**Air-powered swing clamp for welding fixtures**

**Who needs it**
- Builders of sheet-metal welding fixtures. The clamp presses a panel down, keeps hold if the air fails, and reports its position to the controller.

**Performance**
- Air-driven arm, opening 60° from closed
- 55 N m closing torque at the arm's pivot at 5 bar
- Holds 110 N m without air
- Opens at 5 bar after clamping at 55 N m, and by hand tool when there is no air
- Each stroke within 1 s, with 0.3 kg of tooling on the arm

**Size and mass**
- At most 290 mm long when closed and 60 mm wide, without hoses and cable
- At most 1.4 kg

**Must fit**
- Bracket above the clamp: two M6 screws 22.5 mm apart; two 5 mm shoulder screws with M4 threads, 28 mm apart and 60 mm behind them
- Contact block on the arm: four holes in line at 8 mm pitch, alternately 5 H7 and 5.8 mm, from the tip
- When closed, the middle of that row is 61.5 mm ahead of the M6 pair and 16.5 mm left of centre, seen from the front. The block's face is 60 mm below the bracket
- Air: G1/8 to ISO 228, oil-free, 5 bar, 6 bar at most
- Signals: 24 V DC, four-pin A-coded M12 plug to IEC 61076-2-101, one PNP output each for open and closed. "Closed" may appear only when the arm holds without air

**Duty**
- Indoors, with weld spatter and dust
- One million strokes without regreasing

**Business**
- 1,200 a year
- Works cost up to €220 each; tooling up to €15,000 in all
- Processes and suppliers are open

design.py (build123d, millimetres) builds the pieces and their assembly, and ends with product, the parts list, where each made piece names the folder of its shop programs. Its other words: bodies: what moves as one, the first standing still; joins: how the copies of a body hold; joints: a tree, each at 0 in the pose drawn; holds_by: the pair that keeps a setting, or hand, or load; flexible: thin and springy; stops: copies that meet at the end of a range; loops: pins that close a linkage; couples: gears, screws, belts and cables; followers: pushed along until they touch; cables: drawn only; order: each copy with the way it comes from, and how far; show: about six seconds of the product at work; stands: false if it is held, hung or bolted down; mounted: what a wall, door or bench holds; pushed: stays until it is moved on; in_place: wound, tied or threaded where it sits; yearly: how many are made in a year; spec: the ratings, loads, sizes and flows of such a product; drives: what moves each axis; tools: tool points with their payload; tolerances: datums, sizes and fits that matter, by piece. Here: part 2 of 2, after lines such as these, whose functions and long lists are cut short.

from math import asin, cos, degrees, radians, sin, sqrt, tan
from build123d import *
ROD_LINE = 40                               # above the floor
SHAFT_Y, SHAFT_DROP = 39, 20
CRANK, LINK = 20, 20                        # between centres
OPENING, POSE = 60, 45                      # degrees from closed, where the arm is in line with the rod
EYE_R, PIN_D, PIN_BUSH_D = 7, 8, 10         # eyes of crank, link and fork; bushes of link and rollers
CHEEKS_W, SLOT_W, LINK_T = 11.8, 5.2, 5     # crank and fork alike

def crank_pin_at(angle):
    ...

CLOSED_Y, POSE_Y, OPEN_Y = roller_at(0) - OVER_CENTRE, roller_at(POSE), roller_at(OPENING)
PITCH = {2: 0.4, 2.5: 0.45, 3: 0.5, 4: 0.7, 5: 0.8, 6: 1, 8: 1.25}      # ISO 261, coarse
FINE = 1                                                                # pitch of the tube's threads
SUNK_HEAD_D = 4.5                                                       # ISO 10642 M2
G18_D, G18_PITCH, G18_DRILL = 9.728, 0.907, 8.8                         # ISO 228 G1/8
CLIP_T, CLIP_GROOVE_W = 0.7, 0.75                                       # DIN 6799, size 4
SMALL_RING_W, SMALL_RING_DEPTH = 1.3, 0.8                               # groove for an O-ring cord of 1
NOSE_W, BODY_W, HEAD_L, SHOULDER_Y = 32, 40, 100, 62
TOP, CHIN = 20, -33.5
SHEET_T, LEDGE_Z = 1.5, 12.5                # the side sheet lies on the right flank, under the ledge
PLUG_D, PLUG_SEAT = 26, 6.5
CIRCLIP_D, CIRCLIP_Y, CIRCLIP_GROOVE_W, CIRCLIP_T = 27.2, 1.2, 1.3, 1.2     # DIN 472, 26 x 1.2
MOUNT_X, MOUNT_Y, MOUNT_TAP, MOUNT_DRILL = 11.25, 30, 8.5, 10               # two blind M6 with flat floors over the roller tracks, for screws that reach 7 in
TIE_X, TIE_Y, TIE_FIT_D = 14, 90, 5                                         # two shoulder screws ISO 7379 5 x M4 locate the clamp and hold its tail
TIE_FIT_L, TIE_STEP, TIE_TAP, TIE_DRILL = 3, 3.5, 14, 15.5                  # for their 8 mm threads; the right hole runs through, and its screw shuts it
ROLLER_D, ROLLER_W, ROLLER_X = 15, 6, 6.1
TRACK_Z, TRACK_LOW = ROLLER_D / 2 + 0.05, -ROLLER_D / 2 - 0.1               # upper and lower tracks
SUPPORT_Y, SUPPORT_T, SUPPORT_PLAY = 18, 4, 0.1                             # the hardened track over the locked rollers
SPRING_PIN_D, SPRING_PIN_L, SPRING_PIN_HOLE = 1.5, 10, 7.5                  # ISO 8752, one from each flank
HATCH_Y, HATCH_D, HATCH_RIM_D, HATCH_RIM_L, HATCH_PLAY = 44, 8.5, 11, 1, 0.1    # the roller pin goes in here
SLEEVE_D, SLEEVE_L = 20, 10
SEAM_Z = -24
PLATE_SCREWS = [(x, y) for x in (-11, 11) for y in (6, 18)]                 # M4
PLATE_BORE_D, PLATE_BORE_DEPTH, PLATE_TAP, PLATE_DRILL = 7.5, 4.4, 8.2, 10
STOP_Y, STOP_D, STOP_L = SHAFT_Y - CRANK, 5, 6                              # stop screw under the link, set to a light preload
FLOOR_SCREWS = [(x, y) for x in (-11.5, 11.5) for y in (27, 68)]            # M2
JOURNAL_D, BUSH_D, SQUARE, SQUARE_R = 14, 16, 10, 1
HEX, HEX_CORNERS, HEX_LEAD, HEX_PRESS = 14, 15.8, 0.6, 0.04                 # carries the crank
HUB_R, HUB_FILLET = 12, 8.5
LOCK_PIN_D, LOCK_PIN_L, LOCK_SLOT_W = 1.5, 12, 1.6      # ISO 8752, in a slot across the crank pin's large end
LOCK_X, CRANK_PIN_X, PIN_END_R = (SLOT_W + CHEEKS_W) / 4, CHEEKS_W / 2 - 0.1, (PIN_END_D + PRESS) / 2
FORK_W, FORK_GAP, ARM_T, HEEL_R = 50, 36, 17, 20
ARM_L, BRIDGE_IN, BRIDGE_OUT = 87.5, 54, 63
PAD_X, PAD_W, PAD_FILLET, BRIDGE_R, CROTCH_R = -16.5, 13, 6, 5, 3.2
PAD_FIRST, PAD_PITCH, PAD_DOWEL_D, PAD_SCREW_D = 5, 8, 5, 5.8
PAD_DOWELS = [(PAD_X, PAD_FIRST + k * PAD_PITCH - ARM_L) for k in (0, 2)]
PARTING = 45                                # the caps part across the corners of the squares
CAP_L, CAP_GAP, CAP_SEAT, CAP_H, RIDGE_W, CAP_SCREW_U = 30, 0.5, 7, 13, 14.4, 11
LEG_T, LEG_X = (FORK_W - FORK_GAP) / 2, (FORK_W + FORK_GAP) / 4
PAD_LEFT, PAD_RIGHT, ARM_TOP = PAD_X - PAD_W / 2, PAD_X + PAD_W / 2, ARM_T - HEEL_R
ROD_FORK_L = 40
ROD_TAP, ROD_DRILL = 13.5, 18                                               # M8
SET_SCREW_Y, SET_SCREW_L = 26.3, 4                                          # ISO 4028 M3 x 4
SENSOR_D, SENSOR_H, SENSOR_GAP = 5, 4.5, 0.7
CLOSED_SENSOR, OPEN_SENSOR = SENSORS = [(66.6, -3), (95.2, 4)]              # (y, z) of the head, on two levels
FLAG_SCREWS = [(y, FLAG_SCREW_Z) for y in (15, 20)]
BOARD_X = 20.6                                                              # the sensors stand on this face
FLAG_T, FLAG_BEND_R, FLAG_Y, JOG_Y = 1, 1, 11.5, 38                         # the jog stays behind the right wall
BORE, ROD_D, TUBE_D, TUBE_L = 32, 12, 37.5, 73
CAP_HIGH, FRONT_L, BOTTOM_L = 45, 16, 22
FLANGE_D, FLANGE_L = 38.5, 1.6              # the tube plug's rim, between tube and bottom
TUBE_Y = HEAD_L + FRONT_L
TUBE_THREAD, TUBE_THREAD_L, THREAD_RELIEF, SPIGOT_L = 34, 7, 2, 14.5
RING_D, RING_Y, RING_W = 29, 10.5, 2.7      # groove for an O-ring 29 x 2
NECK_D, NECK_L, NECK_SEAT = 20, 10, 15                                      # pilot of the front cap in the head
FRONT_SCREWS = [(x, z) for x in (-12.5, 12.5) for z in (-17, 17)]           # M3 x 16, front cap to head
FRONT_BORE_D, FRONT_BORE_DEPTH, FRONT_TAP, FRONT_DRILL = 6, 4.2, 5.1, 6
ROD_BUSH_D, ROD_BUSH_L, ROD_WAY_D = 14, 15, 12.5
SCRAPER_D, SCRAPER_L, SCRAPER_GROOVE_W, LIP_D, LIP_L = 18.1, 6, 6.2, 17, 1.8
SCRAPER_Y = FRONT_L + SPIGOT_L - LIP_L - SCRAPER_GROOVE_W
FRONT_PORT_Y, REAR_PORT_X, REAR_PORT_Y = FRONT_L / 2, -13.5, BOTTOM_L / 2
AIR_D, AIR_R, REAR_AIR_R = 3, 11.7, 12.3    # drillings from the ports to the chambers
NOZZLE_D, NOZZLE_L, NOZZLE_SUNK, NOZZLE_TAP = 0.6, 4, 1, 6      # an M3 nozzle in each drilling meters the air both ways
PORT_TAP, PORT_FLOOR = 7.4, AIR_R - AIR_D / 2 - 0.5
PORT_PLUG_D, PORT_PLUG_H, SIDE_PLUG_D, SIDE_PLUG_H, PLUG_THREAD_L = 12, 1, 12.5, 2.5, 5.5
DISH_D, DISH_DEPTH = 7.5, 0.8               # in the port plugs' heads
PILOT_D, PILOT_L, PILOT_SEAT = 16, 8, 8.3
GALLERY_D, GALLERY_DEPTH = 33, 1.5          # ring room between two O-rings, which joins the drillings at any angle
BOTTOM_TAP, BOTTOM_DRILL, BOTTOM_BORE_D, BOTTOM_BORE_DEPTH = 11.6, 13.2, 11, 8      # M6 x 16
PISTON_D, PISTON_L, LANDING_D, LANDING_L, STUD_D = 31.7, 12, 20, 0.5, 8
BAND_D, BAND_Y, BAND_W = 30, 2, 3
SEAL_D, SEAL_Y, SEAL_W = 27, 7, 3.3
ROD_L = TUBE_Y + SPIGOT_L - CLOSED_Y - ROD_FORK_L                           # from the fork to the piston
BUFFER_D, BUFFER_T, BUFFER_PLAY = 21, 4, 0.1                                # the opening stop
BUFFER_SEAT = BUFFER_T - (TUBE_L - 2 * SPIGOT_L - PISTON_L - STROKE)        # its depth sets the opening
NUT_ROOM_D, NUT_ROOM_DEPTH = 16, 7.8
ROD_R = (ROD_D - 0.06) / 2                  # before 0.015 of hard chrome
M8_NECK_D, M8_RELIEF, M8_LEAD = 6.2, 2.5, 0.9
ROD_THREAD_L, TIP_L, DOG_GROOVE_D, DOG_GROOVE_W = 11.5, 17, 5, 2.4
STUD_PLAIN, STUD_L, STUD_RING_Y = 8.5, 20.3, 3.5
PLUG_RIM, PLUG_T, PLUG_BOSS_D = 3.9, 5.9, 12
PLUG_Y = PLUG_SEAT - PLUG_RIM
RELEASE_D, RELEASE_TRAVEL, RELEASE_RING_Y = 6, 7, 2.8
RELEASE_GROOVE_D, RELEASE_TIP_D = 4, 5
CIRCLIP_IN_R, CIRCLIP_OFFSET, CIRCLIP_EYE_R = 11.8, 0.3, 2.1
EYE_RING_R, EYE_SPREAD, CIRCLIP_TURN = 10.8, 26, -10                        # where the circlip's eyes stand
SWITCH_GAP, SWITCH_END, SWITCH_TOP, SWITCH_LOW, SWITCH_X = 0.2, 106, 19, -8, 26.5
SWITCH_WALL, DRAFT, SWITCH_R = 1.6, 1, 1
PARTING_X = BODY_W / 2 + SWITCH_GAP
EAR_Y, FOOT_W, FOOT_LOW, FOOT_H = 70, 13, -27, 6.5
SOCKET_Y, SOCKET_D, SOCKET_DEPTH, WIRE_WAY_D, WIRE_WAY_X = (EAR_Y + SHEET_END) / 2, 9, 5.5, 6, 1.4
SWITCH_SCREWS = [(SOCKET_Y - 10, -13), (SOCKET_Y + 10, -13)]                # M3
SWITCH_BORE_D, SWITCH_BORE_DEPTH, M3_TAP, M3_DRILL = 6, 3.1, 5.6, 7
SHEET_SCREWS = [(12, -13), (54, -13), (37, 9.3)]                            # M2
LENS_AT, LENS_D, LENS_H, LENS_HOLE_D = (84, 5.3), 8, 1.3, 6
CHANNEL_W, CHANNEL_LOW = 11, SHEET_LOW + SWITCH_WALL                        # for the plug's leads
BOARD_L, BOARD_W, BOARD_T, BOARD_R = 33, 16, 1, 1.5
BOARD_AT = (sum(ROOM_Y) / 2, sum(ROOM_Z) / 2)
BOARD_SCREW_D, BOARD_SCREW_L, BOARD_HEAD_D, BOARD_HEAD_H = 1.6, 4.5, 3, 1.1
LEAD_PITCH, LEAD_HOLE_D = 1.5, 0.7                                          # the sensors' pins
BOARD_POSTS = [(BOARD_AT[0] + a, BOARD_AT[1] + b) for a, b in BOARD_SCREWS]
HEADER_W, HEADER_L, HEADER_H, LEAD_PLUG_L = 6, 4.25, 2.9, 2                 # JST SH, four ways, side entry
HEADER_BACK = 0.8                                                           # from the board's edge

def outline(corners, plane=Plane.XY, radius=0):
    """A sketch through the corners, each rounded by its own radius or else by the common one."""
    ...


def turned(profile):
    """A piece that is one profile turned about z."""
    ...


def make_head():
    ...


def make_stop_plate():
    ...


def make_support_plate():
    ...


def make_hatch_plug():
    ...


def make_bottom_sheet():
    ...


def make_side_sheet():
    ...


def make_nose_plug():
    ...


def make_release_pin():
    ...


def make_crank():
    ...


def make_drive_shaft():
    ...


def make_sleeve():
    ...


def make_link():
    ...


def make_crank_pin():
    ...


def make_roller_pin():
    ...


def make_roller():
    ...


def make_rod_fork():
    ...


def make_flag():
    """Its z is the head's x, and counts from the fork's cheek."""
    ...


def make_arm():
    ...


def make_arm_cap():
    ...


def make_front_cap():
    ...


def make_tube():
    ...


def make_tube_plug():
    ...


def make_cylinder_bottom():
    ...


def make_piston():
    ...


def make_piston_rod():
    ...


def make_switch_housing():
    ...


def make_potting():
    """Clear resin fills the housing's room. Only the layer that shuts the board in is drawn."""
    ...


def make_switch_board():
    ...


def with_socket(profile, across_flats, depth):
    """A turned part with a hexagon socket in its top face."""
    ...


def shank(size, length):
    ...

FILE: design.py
def make_cap_screw(size, length):
    head, key = {2.5: (4.5, 2), 3: (5.5, 2.5), 4: (7, 3), 6: (10, 5)}[size]
    return with_socket([*shank(size, length), (size / 2, 0), (head / 2, 0), (head / 2, 0.9 * size), (0.45 * head, size), (0, size)], key, 0.55 * size)


def make_sunk_screw():
    return with_socket([*shank(2, 5), (1, 1 - SUNK_HEAD_D / 2), (SUNK_HEAD_D / 2, 0), (0, 0)], 1.3, 0.9)


def make_stop_screw():
    return with_socket([*shank(STOP_D, STOP_L), (STOP_D / 2, 0), (0, 0)], 2.5, 2.3)


def make_set_screw():
    return with_socket([(0, -SET_SCREW_L), (1, -SET_SCREW_L), (1, 0.8 - SET_SCREW_L), (1.5, 1.3 - SET_SCREW_L), (1.5, 0), (0, 0)], 1.5, 1.2)


def make_nozzle():
    return with_socket([(NOZZLE_D / 2, -NOZZLE_L), *shank(3, NOZZLE_L)[1:], (1.5, 0), (NOZZLE_D / 2, 0)], 1.5, 2)


def make_board_screw():
    with BuildPart() as screw:
        revolve(outline([*shank(BOARD_SCREW_D, BOARD_SCREW_L), (BOARD_SCREW_D / 2, 0), (BOARD_HEAD_D / 2, 0), (BOARD_HEAD_D / 2, 0.7),
                         (1, BOARD_HEAD_H), (0, BOARD_HEAD_H)], Plane.XZ), Axis.Z)
        with Locations((0, 0, BOARD_HEAD_H)), PolarLocations(0, 2, angular_range=180):
            Box(1.6, 0.4, 1.4, mode=Mode.SUBTRACT)
    return screw.part


def plug_profile(diameter, high):
    return [*shank(G18_D, PLUG_THREAD_L), (G18_D / 2, 0), (diameter / 2, 0), (diameter / 2, high - 0.3), (diameter / 2 - 0.3, high)]


def make_port_plug():
    return turned([*plug_profile(PORT_PLUG_D, PORT_PLUG_H), (DISH_D / 2, PORT_PLUG_H), (DISH_D / 2 - DISH_DEPTH, PORT_PLUG_H - DISH_DEPTH), (0, PORT_PLUG_H - DISH_DEPTH)])


def make_side_plug():
    return with_socket([*plug_profile(SIDE_PLUG_D, SIDE_PLUG_H), (0, SIDE_PLUG_H)], 5, 3)


def make_buffer():
    return turned([(NUT_ROOM_D / 2, 0), (BUFFER_D / 2, 0), (BUFFER_D / 2, BUFFER_T), (NUT_ROOM_D / 2, BUFFER_T)])


def make_piston_nut():
    with BuildPart() as nut:
        with BuildSketch():
            RegularPolygon(13 / 2, 6, major_radius=False)
        extrude(amount=6.8)
        revolve(outline([(4, 0), (6.5, 0), (7.6, 0.8), (7.6, 6), (6.5, 6.8), (4, 6.8)], Plane.XZ), Axis.Z, mode=Mode.INTERSECT)
    return nut.part


def make_bush(bore, outside, length):
    return turned([(bore / 2, 0), (outside / 2 - 0.2, 0), (outside / 2, 0.5), (outside / 2, length - 0.5), (outside / 2 - 0.2, length), (bore / 2, length)])


def make_spring_pin(diameter, length):
    with BuildPart() as pin:
        add(make_bush(0.6 * diameter, diameter, length))
        Box(diameter, 0.2, length, align=(Align.MIN, Align.CENTER, Align.MIN), mode=Mode.SUBTRACT)
    return pin.part


def make_e_clip(groove, outside):
    with BuildPart() as clip:
        with BuildSketch():
            Circle(outside / 2)
            Circle(groove / 2, mode=Mode.SUBTRACT)
            Rectangle(outside, 0.85 * groove, align=(Align.MIN, Align.CENTER), mode=Mode.SUBTRACT)
        extrude(amount=CLIP_T)
    return clip.part


def make_circlip():
    """DIN 472, with its gap toward +x."""
    eyes = PolarLocations(EYE_RING_R, 2, -EYE_SPREAD, 4 * EYE_SPREAD)
    with BuildPart() as clip:
        Cylinder(CIRCLIP_D / 2, CIRCLIP_T, align=(Align.CENTER, Align.CENTER, Align.MIN))
        with BuildSketch() as opening:
            with Locations((CIRCLIP_OFFSET, 0)):
                Circle(CIRCLIP_IN_R)
            Polygon((0, 0), *[Vector(CIRCLIP_D, 0).rotate(Axis.Z, side * EYE_SPREAD) for side in (-1, 1)], align=None)
            with eyes:
                Circle(CIRCLIP_EYE_R, mode=Mode.SUBTRACT)
                Rectangle(CIRCLIP_D / 4, 2 * CIRCLIP_EYE_R, align=(Align.MIN, Align.CENTER), mode=Mode.SUBTRACT)
            with eyes:
                Circle(1)
        extrude(opening.sketch, CIRCLIP_T, dir=(0, 0, 1), mode=Mode.SUBTRACT)
        fillet(clip.edges().filter_by(Axis.Z).filter_by(lambda e: abs(e.center().Y) > EYE_RING_R * sin(radians(EYE_SPREAD)) + CIRCLIP_EYE_R), 1)
    return clip.part


def make_o_ring(bore, cord):
    with BuildPart() as ring:
        Torus((bore + cord) / 2, cord / 2)
    return ring.part


def make_scraper():
    """Rod seal and scraper in one: the lips on the pressure side are drawn as they press."""
    rod, seat = ROD_D / 2, SCRAPER_D / 2
    return turned([(rod - 0.2, 0), (seat, 0), (seat, 3.5), (seat + 0.3, SCRAPER_L), (seat - 0.8, SCRAPER_L), (rod + 1.5, 3.8), (rod + 0.7, SCRAPER_L),
                   (rod - 0.35, SCRAPER_L), (rod + 0.2, 3), (rod + 0.2, 1)])


def make_piston_seal():
    return turned([(SEAL_D / 2, -1.2), (BORE / 2 - 0.5, -1.2), (BORE / 2 + 0.35, -0.4), (BORE / 2 + 0.35, 0.4), (BORE / 2 - 0.5, 1.2), (SEAL_D / 2, 1.2)])


def make_guide_band():
    with BuildPart() as band:
        revolve(outline([(BAND_D / 2, 0.1), (BORE / 2 - 0.03, 0.1), (BORE / 2 - 0.03, BAND_W - 0.1), (BAND_D / 2, BAND_W - 0.1)], Plane.XZ), Axis.Z, 356)
    return band.part


def make_sensor():
    with BuildPart() as sensor:
        Cylinder(SENSOR_D / 2, SENSOR_H, align=(Align.CENTER, Align.CENTER, Align.MAX))
        with GridLocations(0, LEAD_PITCH, 1, 3):
            Cylinder(0.3, BOARD_T + 1, align=(Align.CENTER, Align.CENTER, Align.MIN))
    return sensor.part


def make_lens():
    with BuildPart() as lens:
        with BuildSketch(Plane.XZ):
            with BuildLine():
                Polyline((0, LENS_H), (0, -SWITCH_WALL), (LENS_HOLE_D / 2 - 0.05, -SWITCH_WALL), (LENS_HOLE_D / 2 - 0.05, 0), (LENS_D / 2, 0))
                TangentArc((0, LENS_H), (LENS_D / 2, 0), tangent=(1, 0))
            make_face()
        revolve(axis=Axis.Z)
    return lens.part


def make_m12_plug():
    """IEC 61076-2-101, A-coded: the stem points to +z, the four pins to -z. Its knurl and its thread are drawn plain."""
    stem, top = SOCKET_D / 2 - 0.05, SOCKET_DEPTH - 0.2
    with BuildPart() as plug:
        revolve(outline([(0, top), (stem - 0.3, top), (stem, top - 0.6), (stem, 0), (6.4, 0), (6.4, -2), (6, -2),
                         (6, -11.5), (5.4, -12), (4.2, -12), (4.2, -3), (0, -3)], Plane.XZ), Axis.Z)
        with Locations((0, 0, -3)):
            with PolarLocations(2.5, 4, 45):
                Cylinder(0.5, 6.5, align=(Align.CENTER, Align.CENTER, Align.MAX))
            with Locations((4, 0)):
                Cylinder(0.7, 8, align=(Align.CENTER, Align.CENTER, Align.MAX))
    return plug.part


def make_lead_connector():
    """Header on the board's edge, with the leads' keyed plug in it."""
    with BuildPart() as connector:
        Box(HEADER_W, HEADER_L, HEADER_H, align=(Align.CENTER, Align.MIN, Align.MIN))
        with Locations((0, 0, 0.3)):
            Box(HEADER_W - 1, LEAD_PLUG_L, HEADER_H - 0.6, align=(Align.CENTER, Align.MAX, Align.MIN))
    return connector.part


# ================================================================ Places
def at(x, y, z):
    """A point given from the nose and the rod line."""
    return [x, y, ROD_LINE + z]


def rearward(y):
    """On the rod line, with z toward the cylinder and x down."""
    return Plane(origin=at(0, y, 0), x_dir=(0, 0, -1), z_dir=(0, 1, 0)).location


def sideways(x, y=0, z=0, side=1):
    """With z to the right (side 1) or left (side -1), and x toward the cylinder."""
    return Plane(origin=at(x, y, z), x_dir=(0, 1, 0), z_dir=(side, 0, 0)).location


POSE_PIN = crank_pin_at(POSE)
FORK_END = POSE_Y + ROD_FORK_L
PISTON_Y = FORK_END + ROD_L
TUBE_END = TUBE_Y + TUBE_L
BOTTOM_Y = TUBE_END + FLANGE_L
LEAD_X = BOARD_X + BOARD_T + HEADER_H / 2
HEADER_Z = BOARD_AT[1] - BOARD_W / 2 + HEADER_BACK
ON_SHAFT = Location(at(0, SHAFT_Y, -SHAFT_DROP), (-POSE, 0, 0))

if __name__ == "__main__":
    link_angle = degrees(asin(-POSE_PIN[1] / LINK))
    on_caps = [ON_SHAFT * Location((side * LEG_X, 0, 0), (-PARTING, 0, 0)) * Rot(0, 0, 90) for side in (-1, 1)]
    ports = [at(0, HEAD_L + FRONT_PORT_Y, CAP_HIGH / 2), at(REAR_PORT_X, BOTTOM_Y + REAR_PORT_Y, CAP_HIGH / 2)]
    nozzles = [*[Location(at(x, TUBE_Y + SPIGOT_L - NOZZLE_SUNK, z), (-90, 0, 0)) for x, z in ((0, AIR_R), (-AIR_R, 0))],
               Location(at(-REAR_AIR_R, BOTTOM_Y + GALLERY_DEPTH + NOZZLE_SUNK, 0), (90, 0, 0))]
    tube_rings = [TUBE_Y + RING_Y + RING_W / 2, TUBE_END - RING_Y - RING_W / 2, BOTTOM_Y + GALLERY_DEPTH / 2]
    sleeve, roller, cap, sensor, spring_pin = make_sleeve(), make_roller(), make_arm_cap(), make_sensor(), make_spring_pin(SPRING_PIN_D, SPRING_PIN_L)
    shaft_bush, roller_bush, link_bush = make_bush(JOURNAL_D, BUSH_D, SLEEVE_L), make_bush(PIN_D, PIN_BUSH_D, ROLLER_W), make_bush(PIN_D, PIN_BUSH_D, LINK_T)
    m4, m3, long_m3, m2, board_screw = make_cap_screw(4, 12), make_cap_screw(3, 12), make_cap_screw(3, 16), make_sunk_screw(), make_board_screw()
    flag_screw, nozzle, tube_ring, port_plug = make_cap_screw(2.5, 6), make_nozzle(), make_o_ring(RING_D, 2), make_port_plug()

    assembly = Compound(children=[
        Location(at(0, 0, 0)) * make_head(),  # Head-1
        Location(at(0, 0, SEAM_Z)) * make_stop_plate(),  # Stop plate-1
        *[Location(at(x, y, CHIN + PLATE_BORE_DEPTH), (180, 0, 0)) * m4 for x, y in PLATE_SCREWS],  # Plate screw, thread lock
        Location(at(0, STOP_Y, -SHAFT_DROP - EYE_R - STOP_L), (180, 0, 0)) * make_stop_screw(),  # Stop screw, thread lock-1
        Location(at(0, 0, CHIN), (0, 180, 0)) * make_bottom_sheet(),  # Bottom sheet-1
        *[Location(at(x, y, CHIN - SHEET_T), (180, 0, 0)) * m2 for x, y in FLOOR_SCREWS],  # Bottom sheet screw, thread lock
        Location(at(0, SUPPORT_Y, TRACK_Z)) * make_support_plate(),  # Support plate-1
        *[sideways(side * NOSE_W / 2, SUPPORT_Y, TRACK_Z + SUPPORT_T / 2, -side) * spring_pin for side in (-1, 1)],  # Spring pin
        *[sideways(side * NOSE_W / 2, SHAFT_Y, -SHAFT_DROP, side) * sleeve for side in (-1, 1)],  # Sleeve
        *[sideways(side * NOSE_W / 2, SHAFT_Y, -SHAFT_DROP, -side) * shaft_bush for side in (-1, 1)],  # Shaft bush
        sideways(NOSE_W / 2, HATCH_Y) * make_hatch_plug(),  # Hatch plug-1
        sideways(NOSE_W / 2) * make_side_sheet(),  # Side sheet-1
        *[sideways(NOSE_W / 2 + SHEET_T, y, z) * m2 for y, z in SHEET_SCREWS],  # Sheet screw, thread lock
        rearward(PLUG_Y) * make_nose_plug(),  # Nose plug-1
        rearward(CIRCLIP_Y + CIRCLIP_GROOVE_W - CIRCLIP_T) * Rot(0, 0, -CIRCLIP_TURN) * make_circlip(),  # Circlip-1
        rearward(PLUG_Y) * make_release_pin(),  # Release pin-1
        rearward(PLUG_Y + RELEASE_RING_Y + SMALL_RING_W / 2) * make_o_ring(5.5, 1),  # Release O-ring-1
        rearward(PLUG_Y + PLUG_T + RELEASE_TRAVEL) * make_e_clip(RELEASE_GROOVE_D, 9),  # Release clip-1

        ON_SHAFT * make_drive_shaft(),  # Drive shaft-1
        ON_SHAFT * make_crank(),  # Crank-1
        sideways(0, *POSE_PIN) * Rot(0, 0, 90 - POSE) * make_crank_pin(),  # Crank pin-1

        ON_SHAFT * Pos(LOCK_X, -CRANK, -LOCK_PIN_L / 2) * make_spring_pin(LOCK_PIN_D, LOCK_PIN_L),  # Lock pin-1
        ON_SHAFT * make_arm(),  # Arm-1
        *[place * cap for place in on_caps],  # Arm cap
        *[place * Pos(u, 0, CAP_SEAT) * m4 for place in on_caps for u in (-CAP_SCREW_U, CAP_SCREW_U)],  # Arm screw, thread lock
        sideways(0, (POSE_PIN[0] + POSE_Y) / 2, POSE_PIN[1] / 2) * Rot(0, 0, link_angle) * make_link(),  # Link-1
        *[sideways(-LINK_T / 2, y, z) * link_bush for y, z in (POSE_PIN, (POSE_Y, 0))],  # Link bush

        Location(at(0, POSE_Y, 0)) * make_rod_fork(),  # Rod fork-1
        sideways(0, POSE_Y) * make_roller_pin(),  # Roller pin-1
        *[sideways(side * (ROLLER_X + ROLLER_W / 2), POSE_Y) * roller for side in (-1, 1)],  # Roller
        *[sideways(side * ROLLER_X, POSE_Y, 0, side) * roller_bush for side in (-1, 1)],  # Roller bush
        Location(at(0, POSE_Y + SET_SCREW_Y, DOG_GROOVE_D / 2 + SET_SCREW_L)) * make_set_screw(),  # Set screw, thread lock-1
        sideways(CHEEKS_W / 2, POSE_Y) * make_flag(),  # Flag-1
        *[sideways(CHEEKS_W / 2 + FLAG_T, POSE_Y + y, z) * flag_screw for y, z in FLAG_SCREWS],  # Flag screw, thread lock
        rearward(FORK_END) * make_piston_rod(),  # Piston rod-1
        rearward(PISTON_Y) * make_piston(),  # Piston-1
        rearward(PISTON_Y + STUD_RING_Y + SMALL_RING_W / 2) * make_o_ring(6, 1),  # Rod O-ring-1
        rearward(PISTON_Y + SEAL_Y + SEAL_W / 2) * make_piston_seal(),  # Piston seal-1
        rearward(PISTON_Y + BAND_Y) * make_guide_band(),  # Guide band-1
        rearward(PISTON_Y + PISTON_L) * make_piston_nut(),  # Piston nut, thread lock-1

        Location(at(0, HEAD_L, 0)) * make_front_cap(),  # Front cap-1
        *[Location(at(x, HEAD_L + FRONT_L - FRONT_BORE_DEPTH, z), (-90, 0, 0)) * long_m3 for x, z in FRONT_SCREWS],  # Cylinder screw, thread lock
        rearward(HEAD_L - NECK_L) * make_bush(ROD_D, ROD_BUSH_D, ROD_BUSH_L),  # Rod bush-1
        rearward(HEAD_L + SCRAPER_Y) * make_scraper(),  # Scraper-1
        rearward(TUBE_Y) * make_tube(),  # Cylinder tube-1
        Location(at(0, TUBE_END, 0)) * make_tube_plug(),  # Tube plug-1
        rearward(TUBE_END - SPIGOT_L + BUFFER_SEAT - BUFFER_T) * make_buffer(),  # Buffer-1
        Location(at(0, BOTTOM_Y, 0)) * make_cylinder_bottom(),  # Cylinder bottom-1
        rearward(BOTTOM_Y + BOTTOM_L - BOTTOM_BORE_DEPTH) * make_cap_screw(6, 16),  # Bottom screw, thread lock-1
        *[rearward(y) * tube_ring for y in tube_rings],  # Tube O-ring
        rearward(BOTTOM_Y + GALLERY_DEPTH / 2) * make_o_ring(PILOT_D, 2),  # Pilot O-ring-1
        *[place * nozzle for place in nozzles],  # Nozzle, thread lock
        *[Location(port) * port_plug for port in ports],  # Port plug
        sideways(-BODY_W / 2, HEAD_L + FRONT_PORT_Y, 0, -1) * make_side_plug(),  # Side port plug-1

        sideways(PARTING_X) * make_switch_housing(),  # Switch housing-1
        *[sideways(SWITCH_X - SWITCH_BORE_DEPTH, y, z) * m3 for y, z in SWITCH_SCREWS],  # Housing screw, thread lock
        sideways(BOARD_X, *BOARD_AT) * make_switch_board(),  # Switch board-1
        *[sideways(BOARD_X, y, z, -1) * board_screw for y, z in BOARD_POSTS],  # Board screw
        *[sideways(BOARD_X, y, z) * sensor for y, z in SENSORS],  # Inductive sensor
        sideways(BOARD_X + BOARD_T, SOCKET_Y, HEADER_Z) * make_lead_connector(),  # Lead connector-1
        sideways(PARTING_X) * make_potting(),  # Potting-1
        sideways(SWITCH_X, *LENS_AT) * make_lens(),  # LED lens-1
        Location(at(PARTING_X, SOCKET_Y, FOOT_LOW)) * make_m12_plug(),  # M12 plug-1
    ])


# ================================================================ Product
def thread(male, d, pitch, start, end):
    return {"male": male, "d": d, "pitch": pitch, "from": list(start), "to": list(end)}


def drawing(datums, features):
    return {"general": "ISO 2768-mK", "datums": datums, "features": features}


def bore(point, d, position):
    return {"at": point, "d": d, "size": "H7", "position": position}


def copies(name, count):
    return [f"{name}-{k + 1}" for k in range(count)]


def put(names, way, travel):
    return {"put": [names] if isinstance(names, str) else names, "from": way, "travel": travel}


RIGHT, LEFT, BACK, FRONT, UP, DOWN = [1, 0, 0], [-1, 0, 0], [0, 1, 0], [0, -1, 0], [0, 0, 1], [0, 0, -1]
ACROSS_CRANK = [0, -sin(radians(POSE)), -cos(radians(POSE))]
ALUMINIUM, CASE_STEEL, ALLOY_STEEL, STAINLESS = "aluminium 6061-T6", "case-hardening steel 16MnCr5", "alloy steel 42CrMo4", "stainless steel 304"
# 42CrMo4 is bought quenched and tempered, and is cut as it comes.
BEARING_STEEL, TOOL_STEEL, FREE_STEEL = "bearing steel 100Cr6", "tool steel O1", "free-cutting steel 11SMnPb30"
ROD_STEEL, SHEET_STEEL, MOULDED = "steel C45", "steel DC01", "PBT-GF30"
ANODISED, BLACKENED = "aluminium", "blackened steel"
PORT_THREAD = [thread(True, G18_D, G18_PITCH, (0, 0, 0), (0, 0, -PLUG_THREAD_L))]
TO_CLOSED, TO_OPEN = CLOSED_Y - POSE_Y, OPEN_Y - POSE_Y
PAD_POINT = list((ON_SHAFT * Pos(PAD_X, PAD_FIRST + 1.5 * PAD_PITCH - ARM_L, -HEEL_R)).position)

product = {
    "name": "Pneumatic toggle clamp, 32 mm bore, offset forked arm",
    "yearly": 1200,
    "pieces": {
        "Head": {"folder": "head", "material": ALUMINIUM, "finish": ANODISED},
        "Stop plate": {"folder": "stop_plate", "material": ALUMINIUM, "finish": ANODISED},
        "Support plate": {"folder": "support_plate", "material": TOOL_STEEL},
        "Side sheet": {"folder": "side_sheet", "material": STAINLESS},
        "Bottom sheet": {"folder": "bottom_sheet", "material": STAINLESS},
        "Hatch plug": {"folder": "hatch_plug", "material": ALUMINIUM, "finish": ANODISED},
        "Nose plug": {"folder": "nose_plug", "material": ALUMINIUM, "finish": ANODISED},
        "Release pin": {"folder": "release_pin", "material": ALLOY_STEEL, "finish": BLACKENED},
        "Drive shaft": {"folder": "drive_shaft", "material": CASE_STEEL, "finish": BLACKENED},
        "Crank": {"folder": "crank", "material": ALLOY_STEEL, "finish": BLACKENED},
        "Sleeve": {"folder": "sleeve", "material": FREE_STEEL, "finish": BLACKENED},
        "Link": {"folder": "link", "material": CASE_STEEL},
        "Crank pin": {"folder": "crank_pin", "material": BEARING_STEEL},
        "Roller pin": {"folder": "roller_pin", "material": BEARING_STEEL},
        "Roller": {"folder": "roller", "material": BEARING_STEEL},
        "Rod fork": {"folder": "rod_fork", "material": ALLOY_STEEL, "finish": BLACKENED,
                     "threads": [thread(False, 8, PITCH[8], (0, ROD_FORK_L, 0), (0, ROD_FORK_L - ROD_TAP, 0))]},
        "Flag": {"folder": "flag", "material": SHEET_STEEL, "finish": "zinc steel"},
        "Arm": {"folder": "arm", "material": ALLOY_STEEL, "finish": BLACKENED},
        "Arm cap": {"folder": "arm_cap", "material": ALLOY_STEEL, "finish": BLACKENED},
        "Piston rod": {"folder": "piston_rod", "material": ROD_STEEL, "finish": "chrome",
                       "threads": [thread(True, 8, PITCH[8], (0, 0, -M8_RELIEF), (0, 0, -ROD_THREAD_L)),
                                   thread(True, 8, PITCH[8], (0, 0, ROD_L + STUD_PLAIN + M8_RELIEF), (0, 0, ROD_L + STUD_L))]},
        "Piston": {"folder": "piston", "material": ALUMINIUM},
        "Front cap": {"folder": "front_cap", "material": ALUMINIUM, "finish": ANODISED,
                      "threads": [thread(True, TUBE_THREAD, FINE, (0, FRONT_L + THREAD_RELIEF, 0), (0, FRONT_L + TUBE_THREAD_L, 0))]},
        "Cylinder tube": {"folder": "cylinder_tube", "material": ALUMINIUM, "finish": ANODISED,
                          "threads": [thread(False, TUBE_THREAD, FINE, (0, 0, 0), (0, 0, TUBE_THREAD_L)),
                                      thread(False, TUBE_THREAD, FINE, (0, 0, TUBE_L), (0, 0, TUBE_L - TUBE_THREAD_L))]},
        "Tube plug": {"folder": "tube_plug", "material": ALUMINIUM, "finish": ANODISED,
                      "threads": [thread(True, TUBE_THREAD, FINE, (0, -THREAD_RELIEF, 0), (0, -TUBE_THREAD_L, 0))]},
        "Cylinder bottom": {"folder": "cylinder_bottom", "material": ALUMINIUM, "finish": ANODISED},
        "Switch housing": {"folder": "switch_housing", "material": MOULDED, "finish": "#9aa0a0 plastic"},
        "Switch board": {"folder": "switch_board", "material": "FR4"},

        "Plate screw, thread lock": {"bought": "ISO4762 M4x12", "finish": BLACKENED},
        "Arm screw, thread lock": {"bought": "ISO4762 M4x12", "finish": BLACKENED},
        "Cylinder screw, thread lock": {"bought": "ISO4762 M3x16", "finish": BLACKENED},
        "Housing screw, thread lock": {"bought": "ISO4762 M3x12", "finish": BLACKENED},
        "Bottom screw, thread lock": {"bought": "ISO4762 M6x16", "finish": BLACKENED},
        "Flag screw, thread lock": {"bought": "ISO4762 M2.5x6", "finish": BLACKENED},
        "Sheet screw, thread lock": {"bought": "ISO10642 M2x5"},
        "Bottom sheet screw, thread lock": {"bought": "ISO10642 M2x5"},
        "Board screw": {"bought": "thread-forming screw for plastics 1.6 x 4.5, pan head", "material": "steel", "finish": "zinc steel", "grams": 0.1,
                        "threads": [thread(True, BOARD_SCREW_D, -0.64, (0, 0, 0), (0, 0, -BOARD_SCREW_L))]},
        "Stop screw, thread lock": {"bought": "ISO4026 M5x6", "finish": BLACKENED},
        "Set screw, thread lock": {"bought": "dog-point set screw ISO 4028 M3 x 4", "material": "steel", "finish": BLACKENED, "grams": 0.15,
                                   "threads": [thread(True, 3, PITCH[3], (0, 0, 0), (0, 0, 1.3 - SET_SCREW_L))]},
        "Nozzle, thread lock": {"bought": "orifice screw M3 x 4, bore 0.6, brass", "material": "brass", "finish": "brass", "grams": 0.2,
                                "threads": [thread(True, 3, PITCH[3], (0, 0, 0), (0, 0, -NOZZLE_L))]},
        "Piston nut, thread lock": {"bought": "ISO4032 M8"},
        "Spring pin": {"bought": "slotted spring pin ISO 8752 1.5 x 10", "material": "spring steel", "finish": BLACKENED, "grams": 0.09},
        "Lock pin": {"bought": "slotted spring pin ISO 8752 1.5 x 12", "material": "spring steel", "finish": BLACKENED, "grams": 0.1},
        "Circlip": {"bought": "internal circlip DIN 472 26 x 1.2", "material": "spring steel", "finish": BLACKENED, "grams": 1.6, "flexible": True},
        "Release clip": {"bought": "DIN6799 4"},
        "Shaft bush": {"bought": "plain bush ISO 3547 14 x 16 x 10, bronze-backed with PTFE lining", "material": "bronze", "finish": "bronze", "grams": 4},
        "Roller bush": {"bought": "plain bush ISO 3547 8 x 10 x 6, bronze-backed with PTFE lining", "material": "bronze", "finish": "bronze", "grams": 1.3},
        "Link bush": {"bought": "plain bush ISO 3547 8 x 10 x 5, bronze-backed with PTFE lining", "material": "bronze", "finish": "bronze", "grams": 1.1},
        "Rod bush": {"bought": "plain bush ISO 3547 12 x 14 x 15, wrapped bronze", "material": "bronze", "finish": "bronze", "grams": 5},
        "Scraper": {"bought": "pneumatic rod seal with scraper lip 12 x 18.1 x 6, polyurethane", "material": "TPU", "finish": "#2f6f5a rubber", "grams": 0.9},
        "Piston seal": {"bought": "double-acting pneumatic piston seal 32 x 27 x 2.4, NBR", "material": "rubber NBR", "finish": "black rubber", "grams": 0.7},
        "Guide band": {"bought": "split piston guide ring 32 x 30 x 2.8, acetal", "material": "acetal (POM)", "finish": "white plastic", "grams": 0.4, "flexible": True},
        "Buffer": {"bought": "buffer washer 16 x 21 x 4, polyurethane 90 Shore A", "material": "TPU", "finish": "#c9a24a rubber", "grams": 0.7},
        "Tube O-ring": {"bought": "ORING 29x2", "material": "rubber NBR"},
        "Pilot O-ring": {"bought": "ORING 16x2", "material": "rubber NBR"},
        "Rod O-ring": {"bought": "ORING 6x1", "material": "rubber NBR"},
        "Release O-ring": {"bought": "ORING 5.5x1", "material": "rubber NBR"},
        # The two port plugs are for transport: the fixture's hose fittings take their place.
        "Port plug": {"bought": "threaded transport plug G1/8, polyethylene", "material": "HDPE", "finish": "#e4e8e4 plastic", "grams": 0.4, "threads": PORT_THREAD},
        "Side port plug": {"bought": "screw plug G1/8 with sealing coat, nickel-plated brass", "material": "brass", "finish": "chrome", "grams": 5, "threads": PORT_THREAD},
        "Inductive sensor": {"bought": "inductive proximity sensor 5 x 4.5 with solder pins, 10-30 V DC, PNP normally open 100 mA, range 1.5 mm",
                             "material": MOULDED, "finish": "#2b59a8 plastic", "grams": 0.4},
        "Lead connector": {"bought": "JST SH header and keyed plug, 4 ways, 50 V 1 A", "material": "PA6", "finish": "#ece6d4 plastic", "grams": 0.2},
        "Potting": {"bought": "clear two-part polyurethane potting resin", "material": "resin", "finish": "clear", "grams": 4},
        "LED lens": {"bought": "panel LED lens 8 mm, orange", "material": "PC", "finish": "#f0a868 plastic", "grams": 0.1},
        "M12 plug": {"bought": "M12 panel plug, A-coded, 4 pins, 30 V 2 A, knurled stem for bonding in, with leads", "material": "brass", "finish": "chrome", "grams": 8},
    },
    "bodies": {
        "frame": ["Head-1"],
        "piston": ["Piston-1", "Piston rod-1", "Rod O-ring-1", "Piston seal-1", "Guide band-1", "Piston nut, thread lock-1", "Rod fork-1", "Set screw, thread lock-1",
                   "Roller pin-1", "Flag-1", *copies("Flag screw, thread lock", 2)],
        "link": ["Link-1", *copies("Link bush", 2)],
        "arm": ["Arm-1", "Drive shaft-1", "Crank-1", "Crank pin-1", "Lock pin-1", *copies("Arm cap", 2), *copies("Arm screw, thread lock", 4)],
        "left roller": ["Roller-1", "Roller bush-1"],
        "right roller": ["Roller-2", "Roller bush-2"],
        "release pin": ["Release pin-1", "Release clip-1"],
    },
    "joins": [
        # Bushes and spring pins are sold oversize, and are drawn as they sit
        *[[f"{inner}-{k}", outer.format(k), "press"] for k in (1, 2)
          for inner, outer in (("Sleeve", "Head-1"), ("Shaft bush", "Sleeve-{}"), ("Roller bush", "Roller-{}"), ("Link bush", "Link-1"),
                               ("Spring pin", "Head-1"), ("Spring pin", "Support plate-1"))],
        *[[inner, "Crank-1", "press"] for inner in ("Drive shaft-1", "Crank pin-1", "Lock pin-1")],
        ["Rod bush-1", "Front cap-1", "press"],
        ["Buffer-1", "Tube plug-1", "glue"],
        ["Potting-1", "Switch housing-1", "glue"],
        ["LED lens-1", "Switch housing-1", "glue"],
        ["M12 plug-1", "Switch housing-1", "glue"],         # epoxy, keyed in the knurl
        # Only the connector's header is soldered; the leads' plug, drawn in one with it, pulls out
        *[[part, "Switch board-1", "solder"] for part in (*copies("Inductive sensor", 2), "Lead connector-1")],
    ],
    "joints": [
        {"name": "piston", "type": "slide", "on": "frame", "moves": "piston", "at": at(0, PISTON_Y, 0), "axis": BACK, "range": [TO_CLOSED, TO_OPEN]},
        {"name": "arm", "type": "hinge", "on": "frame", "moves": "arm", "at": at(0, SHAFT_Y, -SHAFT_DROP), "axis": LEFT, "range": [-POSE, OPENING - POSE]},
        {"name": "link", "type": "hinge", "on": "piston", "moves": "link", "at": at(0, POSE_Y, 0), "axis": RIGHT},
        {"name": "left roller", "type": "hinge", "on": "piston", "moves": "left roller", "at": at(-ROLLER_X - ROLLER_W / 2, POSE_Y, 0), "axis": RIGHT},
        {"name": "right roller", "type": "hinge", "on": "piston", "moves": "right roller", "at": at(ROLLER_X + ROLLER_W / 2, POSE_Y, 0), "axis": RIGHT},
        {"name": "release", "type": "slide", "on": "frame", "moves": "release pin", "at": at(0, PLUG_SEAT, 0), "axis": FRONT, "range": [0, RELEASE_TRAVEL],
         "holds_by": ["Release O-ring-1", "Release pin-1"]},
    ],
    "loops": [{"between": ["link", "arm"], "at": at(0, *POSE_PIN), "axis": RIGHT}],
    "stops": [
        {"joint": "piston", "at": TO_CLOSED, "between": ["Piston-1", "Front cap-1"]},
        {"joint": "piston", "at": TO_OPEN, "between": ["Piston-1", "Buffer-1"]},
        {"joint": "release", "at": 0, "between": ["Release pin-1", "Nose plug-1"]},
        {"joint": "release", "at": RELEASE_TRAVEL, "between": ["Release clip-1", "Nose plug-1"]},
    ],
    # The rollers bear on the upper tracks while the link pushes, and on the support plate as it locks; while it pulls, both run on the lower tracks
    "couples": [{"follows": f"{side} roller", "drive": "piston", "between": [f"Roller-{k}", "Head-1"], "friction": True} for k, side in ((1, "left"), (2, "right"))],
    "followers": [{"joint": "release", "between": ["Release pin-1", "Link-1"], "pushed": True}],
    "drives": [{"joint": "piston", "by": ["Cylinder tube-1", "Piston-1"], "rated": 402, "peak": 482, "speed": 30}],     # closing, at 5 and 6 bar; opening gives 346 and 415 N
    "tools": [{"on": "Arm-1", "at": PAD_POINT, "payload_kg": 0.3}],
    # Air: 5 bar from the fixture's 5/2 valve. The rear G1/8 port closes the clamp; either port of the front cap opens it.
    #   The nozzles hold the piston to 60 mm/s, so a stroke takes 0.6 to 0.8 s. The fixture's emergency stop vents that valve, and the toggle stays locked.
    # Rail: 24 V DC (10 to 30 V), 0.25 A at most, from the fixture's controller, on pins 1 (brown) and 3 (blue) of the M12 plug.
    #   Through the lead connector and a series diode it feeds both sensors and the green LED.
    # Sensor 1, closed: PNP output to the red LED and pin 4 (black). Sensor 2, open: PNP output to the yellow LED and pin 2 (white).
    "cables": [{"d": 0.8, "finish": f"{colour} plastic",
                "through": [["frame", at(PARTING_X + WIRE_WAY_X, SOCKET_Y + k - 1.5, FOOT_LOW + SOCKET_DEPTH - 0.2), UP],
                            ["frame", at(PARTING_X + WIRE_WAY_X, SOCKET_Y + k - 1.5, CHANNEL_LOW + 1), UP],
                            ["frame", at(LEAD_X, SOCKET_Y + k - 1.5, HEADER_Z - LEAD_PLUG_L), UP]]}
               for k, colour in enumerate(("black", "blue", "white", "brown"))],
    # Greased for life as it is built: pins, bushes, rollers and tracks with lithium-complex grease NLGI 2; bore, rod and seals with pneumatic grease. No silicone.
    "order": [
        *[{"group": f"{side} bearing", "steps": [{"put": [f"Sleeve-{k}"]}, put(f"Shaft bush-{k}", way, 12)]} for k, side, way in ((1, "left", RIGHT), (2, "right", LEFT))],
        *[{"group": f"{side} roller", "steps": [{"put": [f"Roller-{k}"]}, put(f"Roller bush-{k}", way, 8)]} for k, side, way in ((1, "left", LEFT), (2, "right", RIGHT))],
        {"group": "linkage", "steps": [
            {"group": "link", "steps": [{"put": ["Link-1"]}, put(copies("Link bush", 2), RIGHT, 7)]},
            {"put": ["Crank-1"]}, put("@link", UP, 20), put("Crank pin-1", RIGHT, 14), put("Lock pin-1", ACROSS_CRANK, 15)]},
        {"group": "rod", "steps": [{"put": ["Rod fork-1"]}, put("Piston rod-1", BACK, 19), put("Set screw, thread lock-1", UP, 6), put("Rod O-ring-1", BACK, 19)]},
        # The scraper is folded to pass the lip of its groove
        {"group": "front cap", "steps": [
            {"put": ["Front cap-1"]}, put("Rod bush-1", FRONT, 17), put("Scraper-1", BACK, 10), put("Tube O-ring-1", BACK, 6), put(copies("Nozzle, thread lock", 2), BACK, 7)]},
        {"group": "piston", "steps": [{"put": ["Piston-1"]}, put("Piston seal-1", BACK, 7), put("Guide band-1", FRONT, 7)]},
        {"group": "tube plug", "steps": [{"put": ["Tube plug-1"]}, put("Tube O-ring-2", FRONT, 8), put("Buffer-1", FRONT, 5), put("Pilot O-ring-1", BACK, 10)]},
        {"group": "bottom", "steps": [{"put": ["Cylinder bottom-1"]}, put("Nozzle, thread lock-3", FRONT, 9), put("Tube O-ring-3", FRONT, 4)]},
        {"group": "nose plug", "steps": [{"put": ["Nose plug-1"]}, put("Release O-ring-1", FRONT, 6), put("Release pin-1", FRONT, 18), put("Release clip-1", UP, 10)]},
        {"group": "switch set", "steps": [
            {"group": "board", "steps": [{"put": ["Switch board-1"]}, put("Lead connector-1", RIGHT, 5), put(copies("Inductive sensor", 2), LEFT, 5)]},
            {"put": ["Switch housing-1"]}, put("LED lens-1", RIGHT, 4), put("M12 plug-1", DOWN, 8), put("@board", LEFT, 10), put(copies("Board screw", 2), LEFT, 10),
            {"put": ["Potting-1"], "in_place": "poured"}]},
        {"put": ["Head-1"]},
        {"put": ["Support plate-1"], "path": [[0, 0, -TRACK_Z - SUPPORT_T / 2], [0, -30, 0]]},
        put("Spring pin-1", LEFT, 12),
        put("Spring pin-2", RIGHT, 12),
        put("@left bearing", LEFT, 12),
        {"put": ["@left roller"], "path": [[ROLLER_X + ROLLER_W / 2, 0, 0], [0, 20, 0], [22, 0, 0]]},
        put("@linkage", DOWN, 44),
        # The left sleeve stands on the press table, and backs the crank while the shaft goes in.
        put("Drive shaft-1", RIGHT, 44),
        put("@right bearing", RIGHT, 22),
        put("@rod", BACK, 66),
        {"put": ["@right roller"], "path": [[0, 20, 0], [12, 0, 0]]},
        put("Roller pin-1", RIGHT, 30),
        put("Hatch plug-1", RIGHT, 6),
        put("Flag-1", RIGHT, 14),
        put(copies("Flag screw, thread lock", 2), RIGHT, 18),
        put("Side sheet-1", RIGHT, 12),
        put(copies("Sheet screw, thread lock", 3), RIGHT, 8),
        put("@nose plug", FRONT, 20),
        put("Circlip-1", FRONT, 5),
        put("Arm-1", FRONT, 45),
        put(copies("Arm cap", 2), BACK, 10),
        put(copies("Arm screw, thread lock", 4), BACK, 14),
        put("@front cap", BACK, 90),
        put(copies("Cylinder screw, thread lock", 4), BACK, 32),
        put("@piston", BACK, 23),
        put("Piston nut, thread lock-1", BACK, 11),
        # Tube and tube plug are screwed home on their shoulders, with thread lock. The bottom is set square and clamped.
        put("Cylinder tube-1", BACK, 62),
        put("@tube plug", BACK, 20),
        put("@bottom", BACK, 10),
        put("Bottom screw, thread lock-1", BACK, 26),
        put("Stop plate-1", DOWN, 12),
        put(copies("Plate screw, thread lock", 4), DOWN, 18),
        put("Stop screw, thread lock-1", DOWN, 8),
        put("Bottom sheet-1", DOWN, 4),
        put(copies("Bottom sheet screw, thread lock", 4), DOWN, 7),
        # At the final test the flag is set on its slot, through the side sheet, until the closed signal comes between dead centre and the stop.
        put("@switch set", RIGHT, 12),
        put(copies("Housing screw, thread lock", 2), RIGHT, 16),
        put(copies("Port plug", 2), UP, 8),
        put("Side port plug-1", LEFT, 8),
    ],
    "show": [
        {"move": {"piston": TO_OPEN}, "seconds": 0.6},
        {"move": {"piston": TO_CLOSED + RELEASE_TRAVEL}, "seconds": 0.8},
        {"move": {"piston": TO_CLOSED}, "seconds": 0.8, "steady": True},
        {"light": True, "seconds": 1},
        {"move": {"piston": TO_OPEN}, "seconds": 1.3},
        {"move": {"piston": TO_CLOSED}, "seconds": 1.1},
        {"move": {"piston": 0}, "seconds": 1},
    ],
    # Five lengths set the lock: head, front cap, rod, fork and crank. Together they stray 0.2 at worst, so it lies 0.3 to 0.7 past dead centre.
    "tolerances": {
        "Head": drawing([[0, HEAD_L, -15], [0, MOUNT_Y + 20, TOP]], [
            *[bore([side * (NOSE_W - SLEEVE_L) / 2, SHAFT_Y, -SHAFT_DROP], SLEEVE_D, 0.1) for side in (-1, 1)],
            *[bore([side * TIE_X, TIE_Y, TOP - TIE_FIT_L / 2], TIE_FIT_D, 0.04) for side in (-1, 1)]]),
        "Front cap": drawing([[0, 0, -15]], [{"at": [0, FRONT_L + SPIGOT_L, -AIR_R], "place": 0.05}]),
        "Piston rod": drawing([[0, ROD_R - 1, 0]], [{"at": [0, ROD_R - 1, ROD_L], "place": 0.05}]),
        "Rod fork": drawing([[0, ROD_FORK_L, EYE_R - 1]], [bore([LOCK_X, 0, 0], PIN_D, 0.05)]),
        "Crank": drawing([[CHEEKS_W / 2, HUB_R - 2, 0], [0, 0, HEX / 2]], [bore([LOCK_X, -CRANK, 0], PIN_D, 0.05)]),
        "Arm": drawing([[PAD_X, -BRIDGE_IN - 3, -HEEL_R]], [bore([x, y, ARM_TOP - ARM_T / 2], PAD_DOWEL_D, 0.04) for x, y in PAD_DOWELS]),
    },
    "stands": False,
    "mounted": ["Head-1"],
    "spec": {
        "grams": 1200,
        "volts": 24,
        "mates": [["Front cap-1", "G1/8"], ["Cylinder bottom-1", "G1/8"], ["Head-1", "M6"], ["Head-1", "M4"]],
        # At 5 bar the toggle gives 55 N m only in the link's last 3 degrees before dead centre, and about 7 N m in mid-swing
        "work": [{"drive": "piston", "by": "fluid", "out": "arm", "travel": OPENING, "newtons": 55000, "rated": 402}],
        "loads": [{"joint": "arm", "newton_metres": 110}, {"in": "Cylinder tube-1", "bar": 6}],
        "flows": [
            {"of": "air", "bar": 6, "bore": NOZZLE_D, "in": at(REAR_PORT_X, BOTTOM_Y + REAR_PORT_Y, CAP_HIGH / 2 - PORT_TAP), "out": at(-REAR_AIR_R, TUBE_END - SPIGOT_L - 1, 0)},
            {"of": "air", "bar": 6, "bore": NOZZLE_D, "in": at(0, HEAD_L + FRONT_PORT_Y, CAP_HIGH / 2 - PORT_TAP), "out": at(0, TUBE_Y + SPIGOT_L + 2, AIR_R)},
        ],
    },
}
